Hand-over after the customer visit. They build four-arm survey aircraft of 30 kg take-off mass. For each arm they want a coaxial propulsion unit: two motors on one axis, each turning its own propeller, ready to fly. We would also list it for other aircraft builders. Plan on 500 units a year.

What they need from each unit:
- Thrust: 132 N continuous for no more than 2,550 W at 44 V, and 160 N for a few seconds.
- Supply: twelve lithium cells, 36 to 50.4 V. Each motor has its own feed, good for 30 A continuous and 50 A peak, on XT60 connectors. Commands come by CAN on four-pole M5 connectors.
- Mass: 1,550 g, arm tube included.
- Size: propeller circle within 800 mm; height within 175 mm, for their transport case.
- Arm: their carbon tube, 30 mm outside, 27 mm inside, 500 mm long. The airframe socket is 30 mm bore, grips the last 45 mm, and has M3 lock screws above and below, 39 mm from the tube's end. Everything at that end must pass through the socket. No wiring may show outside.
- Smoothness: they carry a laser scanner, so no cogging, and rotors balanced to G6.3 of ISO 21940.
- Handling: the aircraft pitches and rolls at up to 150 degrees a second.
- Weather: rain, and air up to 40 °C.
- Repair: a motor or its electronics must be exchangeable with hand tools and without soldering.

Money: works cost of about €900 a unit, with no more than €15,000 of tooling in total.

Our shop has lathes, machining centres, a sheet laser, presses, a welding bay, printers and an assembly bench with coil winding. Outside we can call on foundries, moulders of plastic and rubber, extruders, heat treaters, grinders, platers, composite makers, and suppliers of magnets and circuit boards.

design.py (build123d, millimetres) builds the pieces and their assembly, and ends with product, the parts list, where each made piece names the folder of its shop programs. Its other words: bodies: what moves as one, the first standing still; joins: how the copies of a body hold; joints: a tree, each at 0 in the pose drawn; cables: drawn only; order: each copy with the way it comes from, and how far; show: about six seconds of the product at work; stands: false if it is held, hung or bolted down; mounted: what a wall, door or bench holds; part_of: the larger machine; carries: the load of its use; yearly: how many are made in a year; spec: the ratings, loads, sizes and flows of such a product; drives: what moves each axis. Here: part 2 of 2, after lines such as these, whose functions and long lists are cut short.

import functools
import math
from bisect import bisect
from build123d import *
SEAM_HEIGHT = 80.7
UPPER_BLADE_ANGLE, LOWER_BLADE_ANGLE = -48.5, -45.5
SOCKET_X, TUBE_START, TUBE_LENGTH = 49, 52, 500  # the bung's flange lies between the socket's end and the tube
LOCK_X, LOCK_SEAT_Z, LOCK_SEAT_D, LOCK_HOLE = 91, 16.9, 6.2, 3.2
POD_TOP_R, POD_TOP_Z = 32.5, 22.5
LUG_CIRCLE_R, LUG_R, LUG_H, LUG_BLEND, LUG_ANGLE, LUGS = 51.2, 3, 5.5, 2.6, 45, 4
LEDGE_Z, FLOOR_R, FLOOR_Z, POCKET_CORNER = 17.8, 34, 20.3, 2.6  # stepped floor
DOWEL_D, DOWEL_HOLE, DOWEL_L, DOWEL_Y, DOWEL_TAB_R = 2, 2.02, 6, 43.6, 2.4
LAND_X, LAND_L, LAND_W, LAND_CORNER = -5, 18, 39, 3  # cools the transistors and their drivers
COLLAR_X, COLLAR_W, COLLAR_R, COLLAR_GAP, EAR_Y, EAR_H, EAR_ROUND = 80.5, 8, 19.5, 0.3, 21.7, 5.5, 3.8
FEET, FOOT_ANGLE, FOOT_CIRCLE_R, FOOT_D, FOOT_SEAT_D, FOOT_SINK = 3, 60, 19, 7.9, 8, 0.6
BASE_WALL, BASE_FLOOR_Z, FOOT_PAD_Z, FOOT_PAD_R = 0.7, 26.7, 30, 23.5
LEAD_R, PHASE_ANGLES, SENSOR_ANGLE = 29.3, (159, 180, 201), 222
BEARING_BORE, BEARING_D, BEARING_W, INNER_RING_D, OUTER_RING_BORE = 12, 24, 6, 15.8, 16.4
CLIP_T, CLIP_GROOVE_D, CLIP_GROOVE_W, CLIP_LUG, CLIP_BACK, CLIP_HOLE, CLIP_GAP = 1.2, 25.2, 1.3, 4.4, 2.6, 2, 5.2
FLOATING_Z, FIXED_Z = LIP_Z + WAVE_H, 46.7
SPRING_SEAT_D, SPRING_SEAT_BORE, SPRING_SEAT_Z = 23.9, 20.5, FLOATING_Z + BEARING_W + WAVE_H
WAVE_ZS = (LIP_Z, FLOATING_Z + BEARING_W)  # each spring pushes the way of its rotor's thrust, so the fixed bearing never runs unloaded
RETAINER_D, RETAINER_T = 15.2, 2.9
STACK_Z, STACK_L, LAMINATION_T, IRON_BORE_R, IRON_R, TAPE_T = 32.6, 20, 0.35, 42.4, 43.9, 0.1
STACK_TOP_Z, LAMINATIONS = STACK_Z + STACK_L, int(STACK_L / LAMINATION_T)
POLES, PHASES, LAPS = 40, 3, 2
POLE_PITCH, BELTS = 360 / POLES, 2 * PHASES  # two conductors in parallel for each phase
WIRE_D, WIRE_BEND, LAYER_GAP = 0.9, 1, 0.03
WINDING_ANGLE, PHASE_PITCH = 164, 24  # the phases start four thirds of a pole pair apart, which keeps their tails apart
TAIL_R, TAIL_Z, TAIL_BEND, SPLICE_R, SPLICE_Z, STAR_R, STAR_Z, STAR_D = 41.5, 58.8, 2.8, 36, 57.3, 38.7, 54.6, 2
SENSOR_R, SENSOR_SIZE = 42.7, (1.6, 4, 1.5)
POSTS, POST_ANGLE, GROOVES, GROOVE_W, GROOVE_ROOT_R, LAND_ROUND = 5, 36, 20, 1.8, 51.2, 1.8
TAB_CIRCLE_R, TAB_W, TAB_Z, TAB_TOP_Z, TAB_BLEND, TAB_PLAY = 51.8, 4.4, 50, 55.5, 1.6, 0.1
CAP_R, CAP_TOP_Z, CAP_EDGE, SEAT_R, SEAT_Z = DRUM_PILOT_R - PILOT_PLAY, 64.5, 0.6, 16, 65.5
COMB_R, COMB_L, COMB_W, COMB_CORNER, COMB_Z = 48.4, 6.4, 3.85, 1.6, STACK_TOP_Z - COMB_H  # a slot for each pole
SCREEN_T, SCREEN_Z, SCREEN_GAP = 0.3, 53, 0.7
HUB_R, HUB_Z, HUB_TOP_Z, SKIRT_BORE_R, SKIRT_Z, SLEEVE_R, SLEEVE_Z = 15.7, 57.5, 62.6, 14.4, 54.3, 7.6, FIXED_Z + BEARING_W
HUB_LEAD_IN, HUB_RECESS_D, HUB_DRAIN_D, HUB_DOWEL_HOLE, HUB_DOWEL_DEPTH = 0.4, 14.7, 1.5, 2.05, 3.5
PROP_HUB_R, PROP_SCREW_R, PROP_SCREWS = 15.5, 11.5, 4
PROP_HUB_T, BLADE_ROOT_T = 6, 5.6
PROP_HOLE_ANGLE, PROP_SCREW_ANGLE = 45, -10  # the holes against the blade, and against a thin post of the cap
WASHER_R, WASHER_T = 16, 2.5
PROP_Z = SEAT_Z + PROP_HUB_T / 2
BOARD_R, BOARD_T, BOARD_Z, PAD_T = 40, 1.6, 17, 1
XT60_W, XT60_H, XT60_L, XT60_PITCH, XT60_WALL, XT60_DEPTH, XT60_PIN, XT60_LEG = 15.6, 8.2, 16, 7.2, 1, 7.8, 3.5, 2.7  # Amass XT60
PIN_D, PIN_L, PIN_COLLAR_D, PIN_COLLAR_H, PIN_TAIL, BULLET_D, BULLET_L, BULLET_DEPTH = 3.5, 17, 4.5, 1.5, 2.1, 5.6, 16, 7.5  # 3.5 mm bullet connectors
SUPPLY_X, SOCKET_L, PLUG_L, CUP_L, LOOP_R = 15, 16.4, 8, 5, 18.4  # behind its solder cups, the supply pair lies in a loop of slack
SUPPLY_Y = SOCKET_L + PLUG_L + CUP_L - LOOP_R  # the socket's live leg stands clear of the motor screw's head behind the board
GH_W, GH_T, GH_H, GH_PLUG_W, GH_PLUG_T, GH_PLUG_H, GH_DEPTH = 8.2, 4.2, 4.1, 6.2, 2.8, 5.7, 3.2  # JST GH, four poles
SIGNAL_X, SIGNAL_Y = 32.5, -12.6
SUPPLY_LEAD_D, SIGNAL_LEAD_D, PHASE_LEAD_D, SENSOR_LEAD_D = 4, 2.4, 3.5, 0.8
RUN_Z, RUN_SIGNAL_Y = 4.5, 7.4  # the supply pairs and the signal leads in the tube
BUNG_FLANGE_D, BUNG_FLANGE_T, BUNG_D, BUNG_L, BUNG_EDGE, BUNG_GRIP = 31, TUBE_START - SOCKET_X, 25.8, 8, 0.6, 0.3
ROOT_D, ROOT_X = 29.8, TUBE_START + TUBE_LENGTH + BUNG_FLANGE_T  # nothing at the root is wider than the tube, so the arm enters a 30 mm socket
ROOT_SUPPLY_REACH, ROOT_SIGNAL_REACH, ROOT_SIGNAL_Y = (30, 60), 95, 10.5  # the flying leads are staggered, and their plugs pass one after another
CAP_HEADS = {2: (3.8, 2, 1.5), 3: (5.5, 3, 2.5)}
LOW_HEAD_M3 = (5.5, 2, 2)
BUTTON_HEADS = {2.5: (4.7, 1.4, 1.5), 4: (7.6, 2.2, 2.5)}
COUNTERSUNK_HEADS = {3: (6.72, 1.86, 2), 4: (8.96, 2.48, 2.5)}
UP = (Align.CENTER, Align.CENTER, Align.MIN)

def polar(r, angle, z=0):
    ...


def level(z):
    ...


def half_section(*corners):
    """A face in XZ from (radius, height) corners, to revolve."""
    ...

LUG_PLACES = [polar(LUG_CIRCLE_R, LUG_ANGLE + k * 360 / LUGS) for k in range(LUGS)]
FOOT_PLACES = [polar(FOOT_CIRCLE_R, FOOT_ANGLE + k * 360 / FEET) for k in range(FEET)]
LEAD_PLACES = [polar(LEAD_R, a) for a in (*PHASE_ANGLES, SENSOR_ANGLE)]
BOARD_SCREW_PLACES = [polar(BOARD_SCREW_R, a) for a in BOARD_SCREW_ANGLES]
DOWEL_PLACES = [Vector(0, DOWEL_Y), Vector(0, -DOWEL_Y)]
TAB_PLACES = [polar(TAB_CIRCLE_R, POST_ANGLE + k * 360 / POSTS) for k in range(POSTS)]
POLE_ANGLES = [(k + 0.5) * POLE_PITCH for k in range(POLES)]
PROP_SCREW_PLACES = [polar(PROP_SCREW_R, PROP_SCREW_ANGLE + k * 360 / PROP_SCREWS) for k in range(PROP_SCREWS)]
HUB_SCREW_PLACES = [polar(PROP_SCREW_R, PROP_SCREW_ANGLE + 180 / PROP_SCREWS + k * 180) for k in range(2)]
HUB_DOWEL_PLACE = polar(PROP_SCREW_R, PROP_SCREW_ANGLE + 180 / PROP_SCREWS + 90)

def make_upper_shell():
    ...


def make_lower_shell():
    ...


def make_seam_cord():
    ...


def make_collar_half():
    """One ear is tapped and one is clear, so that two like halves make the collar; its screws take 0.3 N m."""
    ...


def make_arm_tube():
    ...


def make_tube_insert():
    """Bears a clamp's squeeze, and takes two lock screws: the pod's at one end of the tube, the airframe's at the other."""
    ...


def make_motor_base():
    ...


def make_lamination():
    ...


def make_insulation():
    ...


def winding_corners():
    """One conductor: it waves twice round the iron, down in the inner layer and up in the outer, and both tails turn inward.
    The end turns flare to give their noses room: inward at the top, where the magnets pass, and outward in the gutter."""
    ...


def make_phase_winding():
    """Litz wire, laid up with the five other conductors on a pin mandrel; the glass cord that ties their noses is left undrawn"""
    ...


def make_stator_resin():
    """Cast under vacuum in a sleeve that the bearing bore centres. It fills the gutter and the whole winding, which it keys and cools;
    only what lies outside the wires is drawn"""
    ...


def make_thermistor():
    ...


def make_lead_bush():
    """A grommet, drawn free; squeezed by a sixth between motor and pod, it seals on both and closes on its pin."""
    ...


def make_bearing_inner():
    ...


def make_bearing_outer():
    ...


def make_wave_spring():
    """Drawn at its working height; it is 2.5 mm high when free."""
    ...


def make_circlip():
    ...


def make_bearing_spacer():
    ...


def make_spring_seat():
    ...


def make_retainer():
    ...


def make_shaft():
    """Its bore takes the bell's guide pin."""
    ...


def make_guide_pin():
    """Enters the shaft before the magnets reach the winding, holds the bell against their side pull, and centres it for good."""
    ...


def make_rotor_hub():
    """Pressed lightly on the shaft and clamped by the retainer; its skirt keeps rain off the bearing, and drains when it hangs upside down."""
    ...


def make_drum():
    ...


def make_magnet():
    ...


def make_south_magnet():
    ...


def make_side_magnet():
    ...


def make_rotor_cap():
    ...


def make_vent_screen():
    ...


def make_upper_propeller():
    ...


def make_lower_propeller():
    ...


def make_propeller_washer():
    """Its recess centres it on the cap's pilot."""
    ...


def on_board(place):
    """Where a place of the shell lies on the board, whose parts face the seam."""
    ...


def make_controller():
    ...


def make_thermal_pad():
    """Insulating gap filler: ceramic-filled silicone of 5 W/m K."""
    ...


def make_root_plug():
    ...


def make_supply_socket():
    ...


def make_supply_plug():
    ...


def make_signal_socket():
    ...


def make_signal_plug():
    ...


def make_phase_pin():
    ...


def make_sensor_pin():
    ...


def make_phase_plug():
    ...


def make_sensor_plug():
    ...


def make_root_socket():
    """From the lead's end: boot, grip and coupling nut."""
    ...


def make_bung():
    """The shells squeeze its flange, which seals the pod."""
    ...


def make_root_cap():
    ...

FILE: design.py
# Standard parts

def socket_screw(d, length, head, key, top):
    """A screw from its head's (radius, height) corners, with a hexagon socket under top."""
    tip = 0.12 * d
    with BuildPart() as screw:
        revolve(half_section((0, -length), (d / 2 - tip, -length), (d / 2, tip - length), *head, (0, top)), Axis.Z)
        with BuildSketch(level(top)):
            RegularPolygon(key / 2, 6, major_radius=False)
        extrude(amount=-0.4 * d, mode=Mode.SUBTRACT)
    return screw.part


def make_cap_screw(d, length, head=None):
    across, high, key = head or CAP_HEADS[d]
    return socket_screw(d, length, [(d / 2, 0), (across / 2, 0), (across / 2, 0.9 * high), (across / 2 - 0.1 * high, high)], key, high)


def make_button_screw(d, length):
    across, high, key = BUTTON_HEADS[d]
    return socket_screw(d, length, [(d / 2, 0), (across / 2, 0), (across / 2, 0.15 * high), (0.45 * across, 0.45 * high), (0.35 * across, 0.8 * high), (0.62 * key, high)], key, high)


def make_countersunk_screw(d, length):
    across, high, key = COUNTERSUNK_HEADS[d]
    return socket_screw(d, length, [(d / 2, -high), (across / 2, 0)], key, 0)


def make_dowel():
    with BuildPart() as dowel:
        Cylinder(DOWEL_D / 2, DOWEL_L, align=UP)
        chamfer(dowel.edges().filter_by(GeomType.CIRCLE), 0.2)
    return dowel.part


# Places: a list with one place for each half holds the upper half, then the lower

SEAM = Pos(0, 0, SEAM_HEIGHT)
OVER = Rot(180, 0, 0)
HALVES = [SEAM, SEAM * OVER]
ROTORS = [SEAM * Rot(0, 0, UPPER_BLADE_ANGLE + PROP_HOLE_ANGLE - PROP_SCREW_ANGLE), SEAM * Rot(0, 0, LOWER_BLADE_ANGLE + 180 - PROP_HOLE_ANGLE + PROP_SCREW_ANGLE) * OVER]
BOARD = Pos(0, 0, BOARD_Z) * OVER
BOARDS = [half * BOARD for half in HALVES]
ALONG_TUBE = Plane.YZ.location
TUBE_ENDS = [SEAM * Pos(TUBE_START, 0, 0) * ALONG_TUBE, SEAM * Pos(TUBE_START + TUBE_LENGTH, 0, 0) * ALONG_TUBE * OVER]
SUPPLY_MOUTH = Pos(SUPPLY_X, SUPPLY_Y - SOCKET_L, BOARD_T + XT60_H / 2) * Rot(0, 0, -90) * ALONG_TUBE  # on a board
ROOT_MOUTHS = [Pos(ROOT_X + reach + XT60_L, 0, BOARD_Z - RUN_Z) * ALONG_TUBE for reach in ROOT_SUPPLY_REACH]  # from each half's board
ROOT_SIGNAL = Pos(ROOT_X + ROOT_SIGNAL_REACH, ROOT_SIGNAL_Y, 0) * ALONG_TUBE
WINDINGS = [Pos(0, 0, STACK_Z + STACK_L / 2) * Rot(0, 0, WINDING_ANGLE + phase * PHASE_PITCH - back) for phase in range(PHASES) for back in (POLE_PITCH, 0)]
SENSOR = Rot(0, 0, SENSOR_ANGLE) * Pos(SENSOR_R, 0, STACK_TOP_Z)
POLE_MAGNETS = [Rot(0, 0, angle) * Pos(0, 0, STACK_Z + STACK_L / 2) for angle in POLE_ANGLES]
# Every second side magnet is turned end over end, so that all their north flanks face a north pole
SIDE_MAGNETS = [Rot(0, 0, k * POLE_PITCH) * Pos(0, 0, (STACK_Z + COMB_Z) / 2) * Rot(k % 2 * 180, 0, 0) for k in range(POLES)]


def lift(z):
    return Pos(0, 0, z)


if __name__ == "__main__":
    base, lamination, insulation, winding, thermistor = make_motor_base(), make_lamination(), make_insulation(), make_phase_winding(), make_thermistor()
    inner_ring, outer_ring, wave_spring, circlip, spacer = make_bearing_inner(), make_bearing_outer(), make_wave_spring(), make_circlip(), make_bearing_spacer()
    shaft, retainer, drum, guide_pin, resin, insert = make_shaft(), make_retainer(), make_drum(), make_guide_pin(), make_stator_resin(), make_tube_insert()
    magnet, south_magnet, side_magnet = make_magnet(), make_south_magnet(), make_side_magnet()
    phase_pin, phase_plug, sensor_pin, sensor_plug = make_phase_pin(), make_phase_plug(), make_sensor_pin(), make_sensor_plug()
    cap, screen, washer, collar, bush, dowel = make_rotor_cap(), make_vent_screen(), make_propeller_washer(), make_collar_half(), make_lead_bush(), make_dowel()
    controller, pad, supply_socket, supply_plug = make_controller(), make_thermal_pad(), make_supply_socket(), make_supply_plug()
    signal_socket, signal_plug, root_plug, root_socket = make_signal_socket(), make_signal_plug(), make_root_plug(), make_root_socket()
    hub, hub_dowel, hub_screw = make_rotor_hub(), make_dowel(), make_countersunk_screw(3, 8)
    seam_screw, motor_screw, board_screw = make_button_screw(2.5, 10), make_button_screw(4, 8), make_cap_screw(2, 5)
    cap_screw, propeller_screw, lock_screw, retainer_screw = make_cap_screw(2, 10), make_cap_screw(3, 16), make_cap_screw(3, 8, LOW_HEAD_M3), make_countersunk_screw(4, 8)

    assembly = Compound(children=[
        SEAM * Pos(TUBE_START, 0, 0) * make_arm_tube(),  # Arm tube-1
        *[end * insert for end in TUBE_ENDS],  # Tube insert
        HALVES[0] * make_upper_shell(),  # Upper shell-1
        HALVES[1] * make_lower_shell(),  # Lower shell-1
        HALVES[1] * make_seam_cord(),  # Seam cord-1
        *[SEAM * Pos(p) * lift(-DOWEL_L / 2) * dowel for p in DOWEL_PLACES],  # Dowel
        *[HALVES[1] * Pos(p) * lift(LUG_H) * seam_screw for p in LUG_PLACES],  # Seam screw
        *[half * Pos(COLLAR_X, 0, 0) * collar for half in HALVES],  # Collar half
        *[half * Pos(COLLAR_X, EAR_Y, EAR_H) * seam_screw for half in HALVES],  # Collar screw
        *[half * Pos(LOCK_X, 0, LOCK_SEAT_Z) * lock_screw for half in HALVES],  # Lock screw
        *[half * base for half in HALVES],  # Motor base
        *[half * Pos(p) * lift(FLOOR_Z) * OVER * motor_screw for half in HALVES for p in FOOT_PLACES],  # Motor screw
        *[half * Pos(p) * lift(POD_TOP_Z) * bush for half in HALVES for p in LEAD_PLACES],  # Lead bush
        *[half * lift(STACK_Z + k * LAMINATION_T) * lamination for half in HALVES for k in range(LAMINATIONS)],  # Lamination
        *[half * lift(STACK_Z) * insulation for half in HALVES],  # Stator insulation
        *[half * place * winding for half in HALVES for place in WINDINGS],  # Phase winding
        *[half * SENSOR * thermistor for half in HALVES],  # Thermistor
        *[half * resin for half in HALVES],  # Stator resin
        *[half * lift(z) * wave_spring for half, z in zip(HALVES, WAVE_ZS)],  # Wave spring
        HALVES[1] * lift(SPRING_SEAT_Z) * make_spring_seat(),  # Spring seat-1
        *[half * lift(z) * circlip for half in HALVES for z in (FIXED_Z - CLIP_T, FIXED_Z + BEARING_W)],  # Circlip
        *[half * lift(z) * outer_ring for half in HALVES for z in (FLOATING_Z, FIXED_Z)],  # Bearing outer ring
        *[rotor * lift(z) * inner_ring for rotor in ROTORS for z in (FLOATING_Z, FIXED_Z)],  # Bearing inner ring
        *[rotor * lift(FLOATING_Z + BEARING_W) * spacer for rotor in ROTORS],  # Bearing spacer
        *[rotor * shaft for rotor in ROTORS],  # Shaft
        *[rotor * hub for rotor in ROTORS],  # Rotor hub
        *[rotor * Pos(HUB_DOWEL_PLACE) * lift(HUB_TOP_Z - HUB_DOWEL_DEPTH) * hub_dowel for rotor in ROTORS],  # Hub dowel
        *[rotor * Pos(p) * lift(SEAT_Z) * hub_screw for rotor in ROTORS for p in HUB_SCREW_PLACES],  # Hub screw
        *[rotor * lift(FLOATING_Z) * OVER * retainer for rotor in ROTORS],  # Retainer
        *[rotor * lift(FLOATING_Z - RETAINER_T) * OVER * retainer_screw for rotor in ROTORS],  # Retainer screw
        *[rotor * drum for rotor in ROTORS],  # Drum
        *[rotor * place * magnet for rotor in ROTORS for place in POLE_MAGNETS[::2]],  # Magnet
        *[rotor * place * south_magnet for rotor in ROTORS for place in POLE_MAGNETS[1::2]],  # South magnet
        *[rotor * place * side_magnet for rotor in ROTORS for place in SIDE_MAGNETS],  # Side magnet
        *[rotor * cap for rotor in ROTORS],  # Rotor cap
        *[rotor * guide_pin for rotor in ROTORS],  # Guide pin
        *[rotor * lift(SCREEN_Z) * Rot(0, 0, POST_ANGLE) * screen for rotor in ROTORS],  # Vent screen
        *[rotor * Pos(p) * lift(TAB_TOP_Z) * cap_screw for rotor in ROTORS for p in TAB_PLACES],  # Cap screw
        SEAM * lift(PROP_Z) * Rot(0, 0, UPPER_BLADE_ANGLE) * make_upper_propeller(),  # Upper propeller-1
        SEAM * lift(-PROP_Z) * Rot(0, 0, LOWER_BLADE_ANGLE) * make_lower_propeller(),  # Lower propeller-1
        *[rotor * lift(SEAT_Z + PROP_HUB_T) * washer for rotor in ROTORS],  # Propeller washer
        *[rotor * Pos(p) * lift(SEAT_Z + PROP_HUB_T + WASHER_T) * propeller_screw for rotor in ROTORS for p in PROP_SCREW_PLACES],  # Propeller screw
        *[half * Pos(LAND_X, 0, LEDGE_Z - PAD_T) * pad for half in HALVES],  # Thermal pad
        *[board * controller for board in BOARDS],  # Controller
        *[board * Pos(on_board(p)) * lift(BOARD_T) * board_screw for board in BOARDS for p in BOARD_SCREW_PLACES],  # Board screw
        *[half * Pos(p) * lift(BOARD_Z) * phase_pin for half in HALVES for p in LEAD_PLACES[:PHASES]],  # Phase pin
        *[half * Pos(p) * lift(BASE_FLOOR_Z) * phase_plug for half in HALVES for p in LEAD_PLACES[:PHASES]],  # Phase plug
        *[half * Rot(0, 0, SENSOR_ANGLE) * Pos(LEAD_R, 0, BOARD_Z) * sensor_pin for half in HALVES],  # Sensor pin
        *[half * Rot(0, 0, SENSOR_ANGLE) * Pos(LEAD_R, 0, BASE_FLOOR_Z) * sensor_plug for half in HALVES],  # Sensor plug
        *[board * SUPPLY_MOUTH * supply_socket for board in BOARDS],  # Supply socket
        *[board * SUPPLY_MOUTH * supply_plug for board in BOARDS],  # Supply plug
        *[board * Pos(SIGNAL_X, SIGNAL_Y, BOARD_T) * signal_socket for board in BOARDS],  # Signal socket
        *[board * Pos(SIGNAL_X, SIGNAL_Y, BOARD_T + GH_H - GH_DEPTH) * signal_plug for board in BOARDS],  # Signal plug
        TUBE_ENDS[0] * lift(-BUNG_FLANGE_T) * make_bung(),  # Bung-1
        TUBE_ENDS[1] * lift(-BUNG_FLANGE_T) * make_root_cap(),  # Root cap-1
        *[board * mouth * root_plug for board, mouth in zip(BOARDS, ROOT_MOUTHS)],  # Root plug
        *[half * ROOT_SIGNAL * root_socket for half in HALVES],  # Root socket
    ])


BLACK, CARBON = "black anodised", "#2c2c2e plastic"
POLE_MAGNET = "neodymium arc magnet N48SH, R49.95 x R46.45 x 20, 4.4 degrees"
PIECES = {
    "Upper shell": {"folder": "upper_shell", "material": "aluminium 6061-T6", "finish": BLACK},
    "Lower shell": {"folder": "lower_shell", "material": "aluminium 6061-T6", "finish": BLACK},
    "Collar half": {"folder": "collar_half", "material": "aluminium 7075-T6", "finish": BLACK},
    "Tube insert": {"folder": "tube_insert", "material": "aluminium 7075-T6", "finish": BLACK},
    "Motor base": {"folder": "motor_base", "material": "aluminium 6061-T6", "finish": BLACK},
    "Drum": {"folder": "drum", "material": "aluminium 6063-T6", "finish": BLACK},
    "Rotor cap": {"folder": "rotor_cap", "material": "aluminium 6061-T6", "finish": BLACK},
    "Propeller washer": {"folder": "propeller_washer", "material": "aluminium 6061-T6", "finish": BLACK},
    "Bearing spacer": {"folder": "bearing_spacer", "material": "aluminium 7075-T6", "finish": "aluminium"},
    "Spring seat": {"folder": "spring_seat", "material": "aluminium 7075-T6", "finish": "aluminium"},
    "Rotor hub": {"folder": "rotor_hub", "material": "aluminium 6061-T6", "finish": BLACK},
    "Guide pin": {"folder": "guide_pin", "material": "aluminium 7075-T6", "finish": BLACK},
    "Retainer": {"folder": "retainer", "material": "stainless steel 303", "finish": "stainless steel"},
    "Shaft": {"folder": "shaft", "material": "stainless steel 420", "finish": "stainless steel"},
    "Lamination": {"folder": "lamination", "material": "electrical steel M270-35A", "finish": "steel"},
    "Vent screen": {"folder": "vent_screen", "material": "stainless steel 304", "finish": "stainless steel"},
    "Lead bush": {"folder": "lead_bush", "material": "silicone", "finish": "black rubber"},
    "Controller": {"folder": "controller", "material": "FR4", "finish": "green"},
    "Thermal pad": {"folder": "thermal_pad", "material": "silicone", "finish": "grey rubber"},
    "Bung": {"folder": "bung", "material": "silicone", "finish": "black rubber"},
    "Root cap": {"folder": "root_cap", "material": "silicone", "finish": "black rubber"},
    "Arm tube": {"bought": "carbon fibre tube 30 x 27 x 500, 3K twill, cross-drilled and notched", "material": "carbon fibre", "finish": CARBON, "grams": 104},
    "Upper propeller": {"bought": "carbon fibre propeller 28 x 9.5 inch, anticlockwise, balanced, bore 10, four M3 on 23", "material": "carbon fibre", "finish": CARBON, "grams": 75},
    "Lower propeller": {"bought": "carbon fibre propeller 28 x 9.5 inch, clockwise, balanced, bore 10, four M3 on 23", "material": "carbon fibre", "finish": CARBON, "grams": 75},
    "Phase winding": {"bought": "compacted enamelled litz wire 0.9 mm, class H, 2.7 m, as a motor winding", "material": "copper", "finish": "copper", "grams": 12.3, "flexible": True},
    "Stator insulation": {"bought": "glass cloth tape 20 x 0.1, one turn, soaked in epoxy", "material": "epoxy", "finish": "#d8cfa8 plastic", "grams": 1, "flexible": True},
    "Stator resin": {"bought": "epoxy potting resin, mineral filled, 1 W/m K, class H", "material": "epoxy", "finish": "#a8702c plastic", "grams": 22},
    "Magnet": {"bought": f"{POLE_MAGNET}, north inward, marked red, for a motor rotor", "material": "neodymium", "finish": "nickel", "grams": 1.95},
    "South magnet": {"bought": f"{POLE_MAGNET}, south inward, marked blue, for a motor rotor", "material": "neodymium", "finish": "nickel", "grams": 1.95},
    "Side magnet": {"bought": "neodymium arc magnet N48SH, R49.95 x R46.45 x 19, 4.3 degrees, magnetised across, north flank marked, for a motor rotor",
                    "material": "neodymium", "finish": "nickel", "grams": 1.8},
    "Thermistor": {"bought": "NTC thermistor 10 k, epoxy bead", "material": "epoxy", "finish": "black plastic", "grams": 0.1},
    "Bearing outer ring": {"bought": "BEARING 6901"},
    "Bearing inner ring": {"bought": "BEARING 6901"},
    "Wave spring": {"bought": "wave spring washer for bearing 6901, 23.6 x 19.6 x 0.3, 2.5 high when free, 35 N at 1.4", "material": "spring steel", "finish": "bright steel", "grams": 0.3, "flexible": True},
    "Circlip": {"bought": "bore circlip DIN 472 24 x 1.2, groove 25.2 x 1.3", "material": "spring steel", "finish": "blackened spring steel", "grams": 1.4, "flexible": True},
    "Seam cord": {"bought": "O-ring cord 1.2 mm, EPDM, 275 long", "material": "rubber EPDM", "finish": "black rubber", "grams": 0.4},
    "Phase pin": {"bought": "3.5 mm bullet connector, long board pin, gold plated, 60 A", "material": "brass", "finish": "brass", "grams": 1.3},
    "Phase plug": {"bought": "3.5 mm bullet connector, cable plug in an insulating sleeve, 60 A", "material": "brass", "finish": "black plastic", "grams": 1.2},
    "Sensor pin": {"bought": "3.5 x 1.35 coaxial connector, two poles, board pin", "material": "brass", "finish": "nickel", "grams": 0.7},
    "Sensor plug": {"bought": "3.5 x 1.35 coaxial connector, two poles, cable plug", "material": "PA6", "finish": "black plastic", "grams": 0.7},
    "Supply socket": {"bought": "XT60PW-M board connector, 60 A", "material": "PA6", "finish": "yellow plastic", "grams": 4},
    "Supply plug": {"bought": "XT60-F cable plug, 60 A", "material": "PA6", "finish": "yellow plastic", "grams": 3.5},
    "Root plug": {"bought": "XT60-M cable plug, 60 A", "material": "PA6", "finish": "yellow plastic", "grams": 3.5},
    "Signal socket": {"bought": "JST GH board socket, 4 poles", "material": "PA6", "finish": "white plastic", "grams": 0.2},
    "Signal plug": {"bought": "JST GH cable plug, 4 poles", "material": "PA6", "finish": "white plastic", "grams": 0.1},
    "Root socket": {"bought": "M5 cable plug, 4 poles, moulded on", "material": "TPU", "finish": "black plastic", "grams": 1.5},
    "Dowel": {"bought": "ISO2338 2x6"},
    "Hub dowel": {"bought": "ISO2338 2x6"},
    "Seam screw": {"bought": "ISO7380 M2.5x10", "finish": "stainless steel"},
    "Collar screw": {"bought": "ISO7380 M2.5x10", "finish": "stainless steel"},
    "Lock screw": {"bought": "DIN 7984 M3x8 low head socket screw", "material": "stainless steel", "finish": "blackened steel", "grams": 0.7,
                   "threads": [{"male": True, "d": 3, "pitch": 0.5, "from": [0, 0, 0], "to": [0, 0, -8]}]},
    "Motor screw": {"bought": "sealing screw M4x8, button head, with an O-ring under the head", "material": "stainless steel", "finish": "stainless steel", "grams": 1.3,
                    "threads": [{"male": True, "d": 4, "pitch": 0.7, "from": [0, 0, 0], "to": [0, 0, -8]}]},
    "Board screw": {"bought": "ISO4762 M2x5"},
    "Cap screw": {"bought": "ISO4762 M2x10", "finish": "stainless steel"},
    "Propeller screw": {"bought": "ISO4762 M3x16", "finish": "stainless steel"},
    "Hub screw": {"bought": "ISO10642 M3x8", "finish": "stainless steel"},
    "Retainer screw": {"bought": "ISO10642 M4x8", "finish": "stainless steel"},
}


def copies(piece, half, each=1):
    """The copies of a piece in the upper (0) or lower (1) half."""
    return [f"{piece}-{half * each + k + 1}" for k in range(each)]


SIDES = ("Upper", "Lower")
TURNING_SCREWS = [("Retainer screw", 1, "Shaft"), ("Hub screw", 2, "Rotor hub"), ("Propeller screw", PROP_SCREWS, "Rotor hub"), ("Cap screw", POSTS, "Drum")]


MAGNET_COUNTS = {"Magnet": POLES // 2, "South magnet": POLES // 2, "Side magnet": POLES}
MOTOR_CONNECTORS = [("Phase pin", "Phase plug", PHASES), ("Sensor pin", "Sensor plug", 1)]


def rotor_copies(half):
    counts = {"Shaft": 1, "Rotor hub": 1, "Hub dowel": 1, "Hub screw": 2, "Rotor cap": 1, "Guide pin": 1, "Drum": 1, **MAGNET_COUNTS, "Vent screen": 1, "Cap screw": POSTS,
              "Bearing inner ring": 2, "Bearing spacer": 1, "Retainer": 1, "Retainer screw": 1, "Propeller washer": 1, "Propeller screw": PROP_SCREWS}
    return [name for piece, each in counts.items() for name in copies(piece, half, each)] + [f"{SIDES[half]} propeller-1"]


def half_joins(half):
    n, rings = half + 1, copies("Lamination", half, LAMINATIONS)
    connectors = [pair for pin, plug, each in MOTOR_CONNECTORS for pair in zip(copies(pin, half, each), copies(plug, half, each))]
    return [
        *([ring, above, "glue"] for ring, above in zip(rings, rings[1:])),  # by their bonding varnish
        [rings[0], f"Motor base-{n}", "glue"],
        [f"Stator insulation-{n}", rings[LAMINATIONS // 2], "glue"],
        [f"Stator resin-{n}", f"Motor base-{n}", "glue"],
        *([name, f"Stator resin-{n}", "glue"] for name in copies("Phase winding", half, BELTS)),
        [f"Thermistor-{n}", rings[-1], "glue"],
        *([name, f"Drum-{n}", "glue"] for piece, each in MAGNET_COUNTS.items() for name in copies(piece, half, each)),
        [f"Vent screen-{n}", f"Rotor cap-{n}", "glue"],
        [f"Guide pin-{n}", f"Rotor cap-{n}", "press"],
        [f"Shaft-{n}", f"Rotor hub-{n}", "press"],
        [f"Hub dowel-{n}", f"Rotor hub-{n}", "glue"],
        [f"Thermal pad-{n}", f"{SIDES[half]} shell-1", "glue"],  # the pad is only tacky, and peels off
        [f"Dowel-{n}", "Lower shell-1", "glue"],
        [f"Tube insert-{n}", "Arm tube-1", "glue"],
        [f"Supply socket-{n}", f"Controller-{n}", "solder"],
        [f"Signal socket-{n}", f"Controller-{n}", "solder"],
        *([pin, f"Controller-{n}", "solder"] for pin, _ in connectors),
        # Plugs are held by their contacts' springs or their own latch, and are pulled by hand
        *([plug, pin, "press"] for pin, plug in connectors),
        [f"Supply plug-{n}", f"Supply socket-{n}", "press"],
        [f"Signal plug-{n}", f"Signal socket-{n}", "press"],
        *([name, f"{piece}-{n}", "glue"] for screw, each, piece in TURNING_SCREWS for name in copies(screw, half, each)),
    ]


def put(names, way, travel):
    return {"put": [names] if isinstance(names, str) else names, "from": way, "travel": travel}


def half_group(half):
    """One shell with its stator and controller, and the bell that goes on once the pod is shut."""
    n, side = half + 1, SIDES[half].lower()
    out, inward = [0, 0, 1 - 2 * half], [0, 0, 2 * half - 1]
    bearings = [list(pair) for pair in zip(copies("Bearing outer ring", half, 2), copies("Bearing inner ring", half, 2))]
    clips, rings = copies("Circlip", half, 2), copies("Lamination", half, LAMINATIONS)
    floating = [bearings[0], "Wave spring-2", "Spring seat-1"] if half else ["Wave spring-1", bearings[0]]
    pins, plugs = ([name for *pieces, each in MOTOR_CONNECTORS for name in copies(pieces[k], half, each)] for k in (0, 1))
    return [
        {"group": f"{side} bell", "steps": [
            {"put": [f"Rotor cap-{n}"]}, put(f"Guide pin-{n}", inward, 24), put(f"Vent screen-{n}", inward, 16), put(f"Drum-{n}", inward, 30), put(copies("Cap screw", half, POSTS), out, 22),
            # The pole magnets go into the comb, north and south in turn, and are cured; then the side magnets go between them.
            # A PTFE mandrel on the guide pin holds each set against the drum until its glue has cured.
            *(put(copies(piece, half, each), inward, 24) for piece, each in MAGNET_COUNTS.items())]},
        # The bell is then balanced on its guide pin in two planes, to G6.3 (3.5 g mm), with putty in the drum's pockets and inside the cap's rim
        {"group": f"{side} spindle", "steps": [{"put": [f"Rotor hub-{n}"]}, put(f"Shaft-{n}", out, 40), put(f"Hub dowel-{n}", out, 8)]},
        # The rings leave the die onto a mandrel, where they are pressed and baked into one rigid stack
        {"group": f"{side} stack", "steps": [{"put": rings[:1]}, *(put(ring, out, 2) for ring in rings[1:])]},
        {"group": f"{side} motor", "steps": [
            {"put": [f"Motor base-{n}"]}, put(f"@{side} stack", out, 25),
            {"put": [f"Stator insulation-{n}"], "in_place": "wound"},
            *({"put": [name], "in_place": "wound"} for name in copies("Phase winding", half, BELTS)),
            put(f"Thermistor-{n}", [-math.cos(math.radians(SENSOR_ANGLE)), -out[2] * math.sin(math.radians(SENSOR_ANGLE)), 0], 6),
            {"put": [f"Stator resin-{n}"], "in_place": "poured"},
            *(put(names, out, 32) for names in floating), put(f"Bearing spacer-{n}", out, 25),
            put(clips[0], out, 14), put(bearings[1], out, 14), put(clips[1], out, 8),
            put(f"@{side} spindle", out, 35), put(f"Retainer-{n}", inward, 10), put(f"Retainer screw-{n}", inward, 16)]},
        {"group": f"{side} controller", "steps": [{"put": [f"Controller-{n}"]}, put(f"Supply socket-{n}", inward, 12), put(f"Signal socket-{n}", inward, 12), put(pins, out, 6)]},
        {"group": f"{side} half", "steps": [
            {"put": [f"{SIDES[half]} shell-1"]}, put(copies("Lead bush", half, len(LEAD_PLACES)), out, 8),
            put(f"@{side} motor", out, 10), put(copies("Motor screw", half, FEET), inward, 32),
            put(f"Thermal pad-{n}", inward, 22), put(f"@{side} controller", inward, 38), put(copies("Board screw", half, len(BOARD_SCREW_PLACES)), inward, 24),
            put(plugs, out, 36)]},
    ]


def plug_in(half):
    """The harness into one controller."""
    way = 2 * half - 1
    return [{"put": [f"Supply plug-{half + 1}"], "path": [[0, -way * XT60_DEPTH, 0], [0, 0, 20 * way]]}, put(f"Signal plug-{half + 1}", [0, 0, way], 18)]


UPWARD, DOWNWARD, ROOTWARD, PODWARD = [0, 0, 1], [0, 0, -1], [1, 0, 0], [-1, 0, 0]
ORDER = [
    *half_group(0), *half_group(1),
    # The six leads are threaded through bung, tube and root cap on the bench, and then get their plugs
    {"group": "arm", "steps": [
        {"put": ["Arm tube-1"]}, put("Tube insert-1", PODWARD, 48), put("Tube insert-2", ROOTWARD, 48), put("Bung-1", PODWARD, 10), put("Root cap-1", ROOTWARD, 10)]},
    {"put": ["@lower half"]},
    put(["Dowel-1", "Dowel-2"], UPWARD, 8), put("Seam cord-1", UPWARD, 8), put("@arm", UPWARD, 20), *plug_in(1),
    # The loops of slack let the upper half lie open beside the lower one to be plugged in, and coil back as it is shut
    {"group": "plugged upper half", "steps": [{"put": ["@upper half"]}, *plug_in(0)]},
    put("@plugged upper half", UPWARD, 25), put(["Root plug-1", "Root plug-2", "Root socket-1", "Root socket-2"], ROOTWARD, 16),
    put([f"Seam screw-{k + 1}" for k in range(LUGS)], DOWNWARD, 80),
    put("Lock screw-1", UPWARD, 12), put("Lock screw-2", DOWNWARD, 12),
    put("Collar half-1", UPWARD, 22), put("Collar half-2", DOWNWARD, 22), put("Collar screw-1", UPWARD, 14), put("Collar screw-2", DOWNWARD, 14),
    # Once its hub screws are tight, each bell is trimmed to G6.3 again on its own bearings, in the drum's pockets, and marked to its hub
    *(step for half, way in enumerate((UPWARD, DOWNWARD)) for step in (
        put(f"@{SIDES[half].lower()} bell", way, 45), put(copies("Hub screw", half, 2), way, 20),
        put(f"{SIDES[half]} propeller-1", way, 25), put(f"Propeller washer-{half + 1}", way, 8), put(copies("Propeller screw", half, PROP_SCREWS), way, 18))),
]


def cable(place, d, finish, *points):
    """A cable on the fixed body, through (point, direction) pairs given in the frame of place."""
    turn = Location((0, 0, 0), tuple(place.orientation))
    return {"d": d, "finish": finish, "through": [["arm", list((place * Pos(Vector(p))).position), list((turn * Pos(Vector(way).normalized())).position)] for p, way in points]}


DOWN, ALONG = Vector(0, 0, -1), Vector(1, 0, 0)
XT60_POLES = {"black rubber": XT60_PITCH / 2, "red rubber": -XT60_PITCH / 2}  # minus and plus, across any XT60


def bearing_of(point):
    return math.degrees(math.atan2(point.Y, point.X)) % 360


def motor_leads(half):
    """A phase's two conductors lie a pole apart, so the end of one and the start of the other meet in its lead; their other tails go to the star bar."""
    corners, place, plug_top = winding_corners(), HALVES[half], Vector(0, 0, BASE_FLOOR_Z + BULLET_L)
    starts, ends = ([bearing_of((w * Pos(corners[k])).position) for w in WINDINGS] for k in (0, -1))
    leads, star = [], sorted([*starts[::2], *ends[1::2]])
    for live, plug in zip(zip(ends[::2], starts[1::2]), LEAD_PLACES):
        middle = sum(live) / 2
        splice, slant = polar(SPLICE_R, middle, SPLICE_Z), polar(-2, middle, -1)
        for side, angle in zip((-1, 1), live):
            leads.append(cable(place, WIRE_D, "copper", (polar(TAIL_R, angle, TAIL_Z), polar(-1, angle)), (splice + polar(side * WIRE_D / 2, middle + 90), slant)))
        leads.append(cable(place, PHASE_LEAD_D, "black rubber", (splice, slant), (plug + plug_top, DOWN)))
    for angle in star:
        leads.append(cable(place, WIRE_D, "copper", (polar(TAIL_R, angle, TAIL_Z), polar(-1, angle)), (polar(STAR_R, angle, TAIL_Z - TAIL_BEND), DOWN), (polar(STAR_R, angle, STAR_Z), DOWN)))
    leads.append(cable(place, STAR_D, "copper", *((polar(STAR_R, angle, STAR_Z), polar(1, angle + 90)) for angle in star)))
    for side in (-1, 1):
        beside, bead = polar(side * 0.6 * SENSOR_LEAD_D, SENSOR_ANGLE + 90), polar(SENSOR_R - SENSOR_SIZE[0] / 2, SENSOR_ANGLE, STACK_TOP_Z + SENSOR_SIZE[2] / 2)
        leads.append(cable(place, SENSOR_LEAD_D, "white plastic", (bead + beside, polar(-1, SENSOR_ANGLE)), (LEAD_PLACES[-1] + plug_top + beside, DOWN)))
    return leads


def slack_loop(start, run_y, run_z):
    """Three quarters of a turn, which take a lead that heads along +y into its run along the tube."""
    r, drop, points = start.Y - run_y, run_z - start.Z, []
    for angle in range(0, 271, 45):
        sunk = math.radians(min(angle, 180))  # it reaches its level in the first half turn
        points.append((start - ALONG * r + polar(r, angle, drop * (1 - math.cos(sunk)) / 2), polar(r, angle + 90, drop * math.sin(sunk) / 2)))
    return points


def tube_run(y, z):
    return [((x, y, z), ALONG) for x in (SOCKET_X, SOCKET_X + BUNG_L, LOCK_X, ROOT_X - BUNG_L, ROOT_X)]

def harness(half):
    """One controller's supply pair and signal lead; each has 100 mm or more free in the pod."""
    leads, across = [], Vector(0, 1, 0)
    for finish, pole in XT60_POLES.items():
        start, end = (BOARD * SUPPLY_MOUTH * Pos(pole, 0, PLUG_L)).position, (BOARD * ROOT_MOUTHS[half] * Pos(pole, 0, -XT60_L)).position
        leads.append(cable(HALVES[half], SUPPLY_LEAD_D, finish, (start, across), *slack_loop(start + across * CUP_L, end.Y, end.Z), *tube_run(end.Y, end.Z), (end, ALONG)))
    plug = Vector(SIGNAL_X, -SIGNAL_Y, BOARD_Z - BOARD_T - GH_H + GH_DEPTH - GH_PLUG_H)
    leads.append(cable(HALVES[half], SIGNAL_LEAD_D, "grey rubber", (plug, DOWN), *slack_loop(plug + (across + DOWN) * plug.Z, RUN_SIGNAL_Y, 0), *tube_run(RUN_SIGNAL_Y, 0),
                       ((ROOT_X + ROOT_SUPPLY_REACH[0] / 2, ROOT_SIGNAL_Y, 0), ALONG), (ROOT_SIGNAL.position, ALONG)))
    return leads


# 0.065 N m for each ampere of peak phase current, when hot. The rated torque takes 29 A rms in 46 milliohms a phase:
# 160 W at 120 C, which the potted winding sheds through carrier, base and air gap at about 0.5 K/W.
RATED_NM, PEAK_NM, TOP_RPM = 2.7, 3.8, 4300
THRUST_N = (76, 56)  # 13.5 kg together, at equal torque

product = {
    "name": "Coaxial drone propulsion unit",
    "yearly": 500,
    "part_of": "multirotor aircraft",
    "stands": False,
    "mounted": ["Arm tube-1"],
    "pieces": PIECES,
    "bodies": {"arm": ["Arm tube-1"], "upper rotor": rotor_copies(0), "lower rotor": rotor_copies(1)},
    "joins": [*half_joins(0), *half_joins(1), ["Bung-1", "Tube insert-1", "press"], ["Root cap-1", "Tube insert-2", "press"]],
    "joints": [{"name": f"{side.lower()} rotor", "type": "hinge", "on": "arm", "moves": f"{side.lower()} rotor", "at": [0, 0, SEAM_HEIGHT + way * FIXED_Z], "axis": [0, 0, way]}
               for side, way in zip(SIDES, (1, -1))],
    "drives": [{"joint": f"{side.lower()} rotor", "by": [copies("Phase winding", half, BELTS)[0], copies("Magnet", half, MAGNET_COUNTS["Magnet"])[0]],
                "rated": RATED_NM, "peak": PEAK_NM, "speed": 6 * TOP_RPM, "brake": False} for half, side in enumerate(SIDES)],
    # Battery rail: 12 cells, 44 V (36 to 50.4), 30 A continuous and 50 A peak to each controller, by its own XT60 and 12 AWG pair.
    # A motor draws 28 A at rated torque and 3700 rpm, and 47 A at peak torque and top speed.
    # Fuse, cell protection and anti-spark switch belong to the aircraft's battery; the controller limits its current, and has a 5 kW surge diode.
    # 12 V rail: the controller's first step-down converter, 0.3 A, for the gate drivers. 3.3 V rail: its second, 0.1 A, for the logic.
    # Each motor: the three half bridges of its own controller, switching at 120 kHz, 29 A rms and 41 at peak, by three bullet plugs and 14 AWG leads;
    # a sleeved copper bar joins the far ends in star. Phase currents and voltages give the rotor's angle: there is no encoder, brake or fan.
    # Above half speed the modulation is discontinuous: each half bridge rests for a third of the time, round the peaks of its current.
    # Peak torque is for seconds: the controller falls back to rated current when the winding or its own chip's sensor runs hot.
    # Each thermistor: an analogue input of that controller, by two thin leads and a coaxial plug.
    # Commands and stop: CAN, timed by a crystal, and an enable line in each four-core signal lead; enable low, or a timeout, turns all gates off.
    "cables": [lead for half in range(2) for lead in motor_leads(half) + harness(half)],
    "order": ORDER,
    "carries": [{"on": [f"{SIDES[half]} propeller-1"], "newtons": newtons, "way": [0, 0, 1]} for half, newtons in enumerate(THRUST_N)],
    "show": [{"move": {"upper rotor": 360, "lower rotor": 360}, "seconds": 2}, {"move": {"upper rotor": 2160, "lower rotor": 2160}, "seconds": 3, "steady": True},
             {"move": {"upper rotor": 2520, "lower rotor": 2880}, "seconds": 1.5}],
    "spec": {"grams": 1550, "volts": 44, "watts": 2550},
}
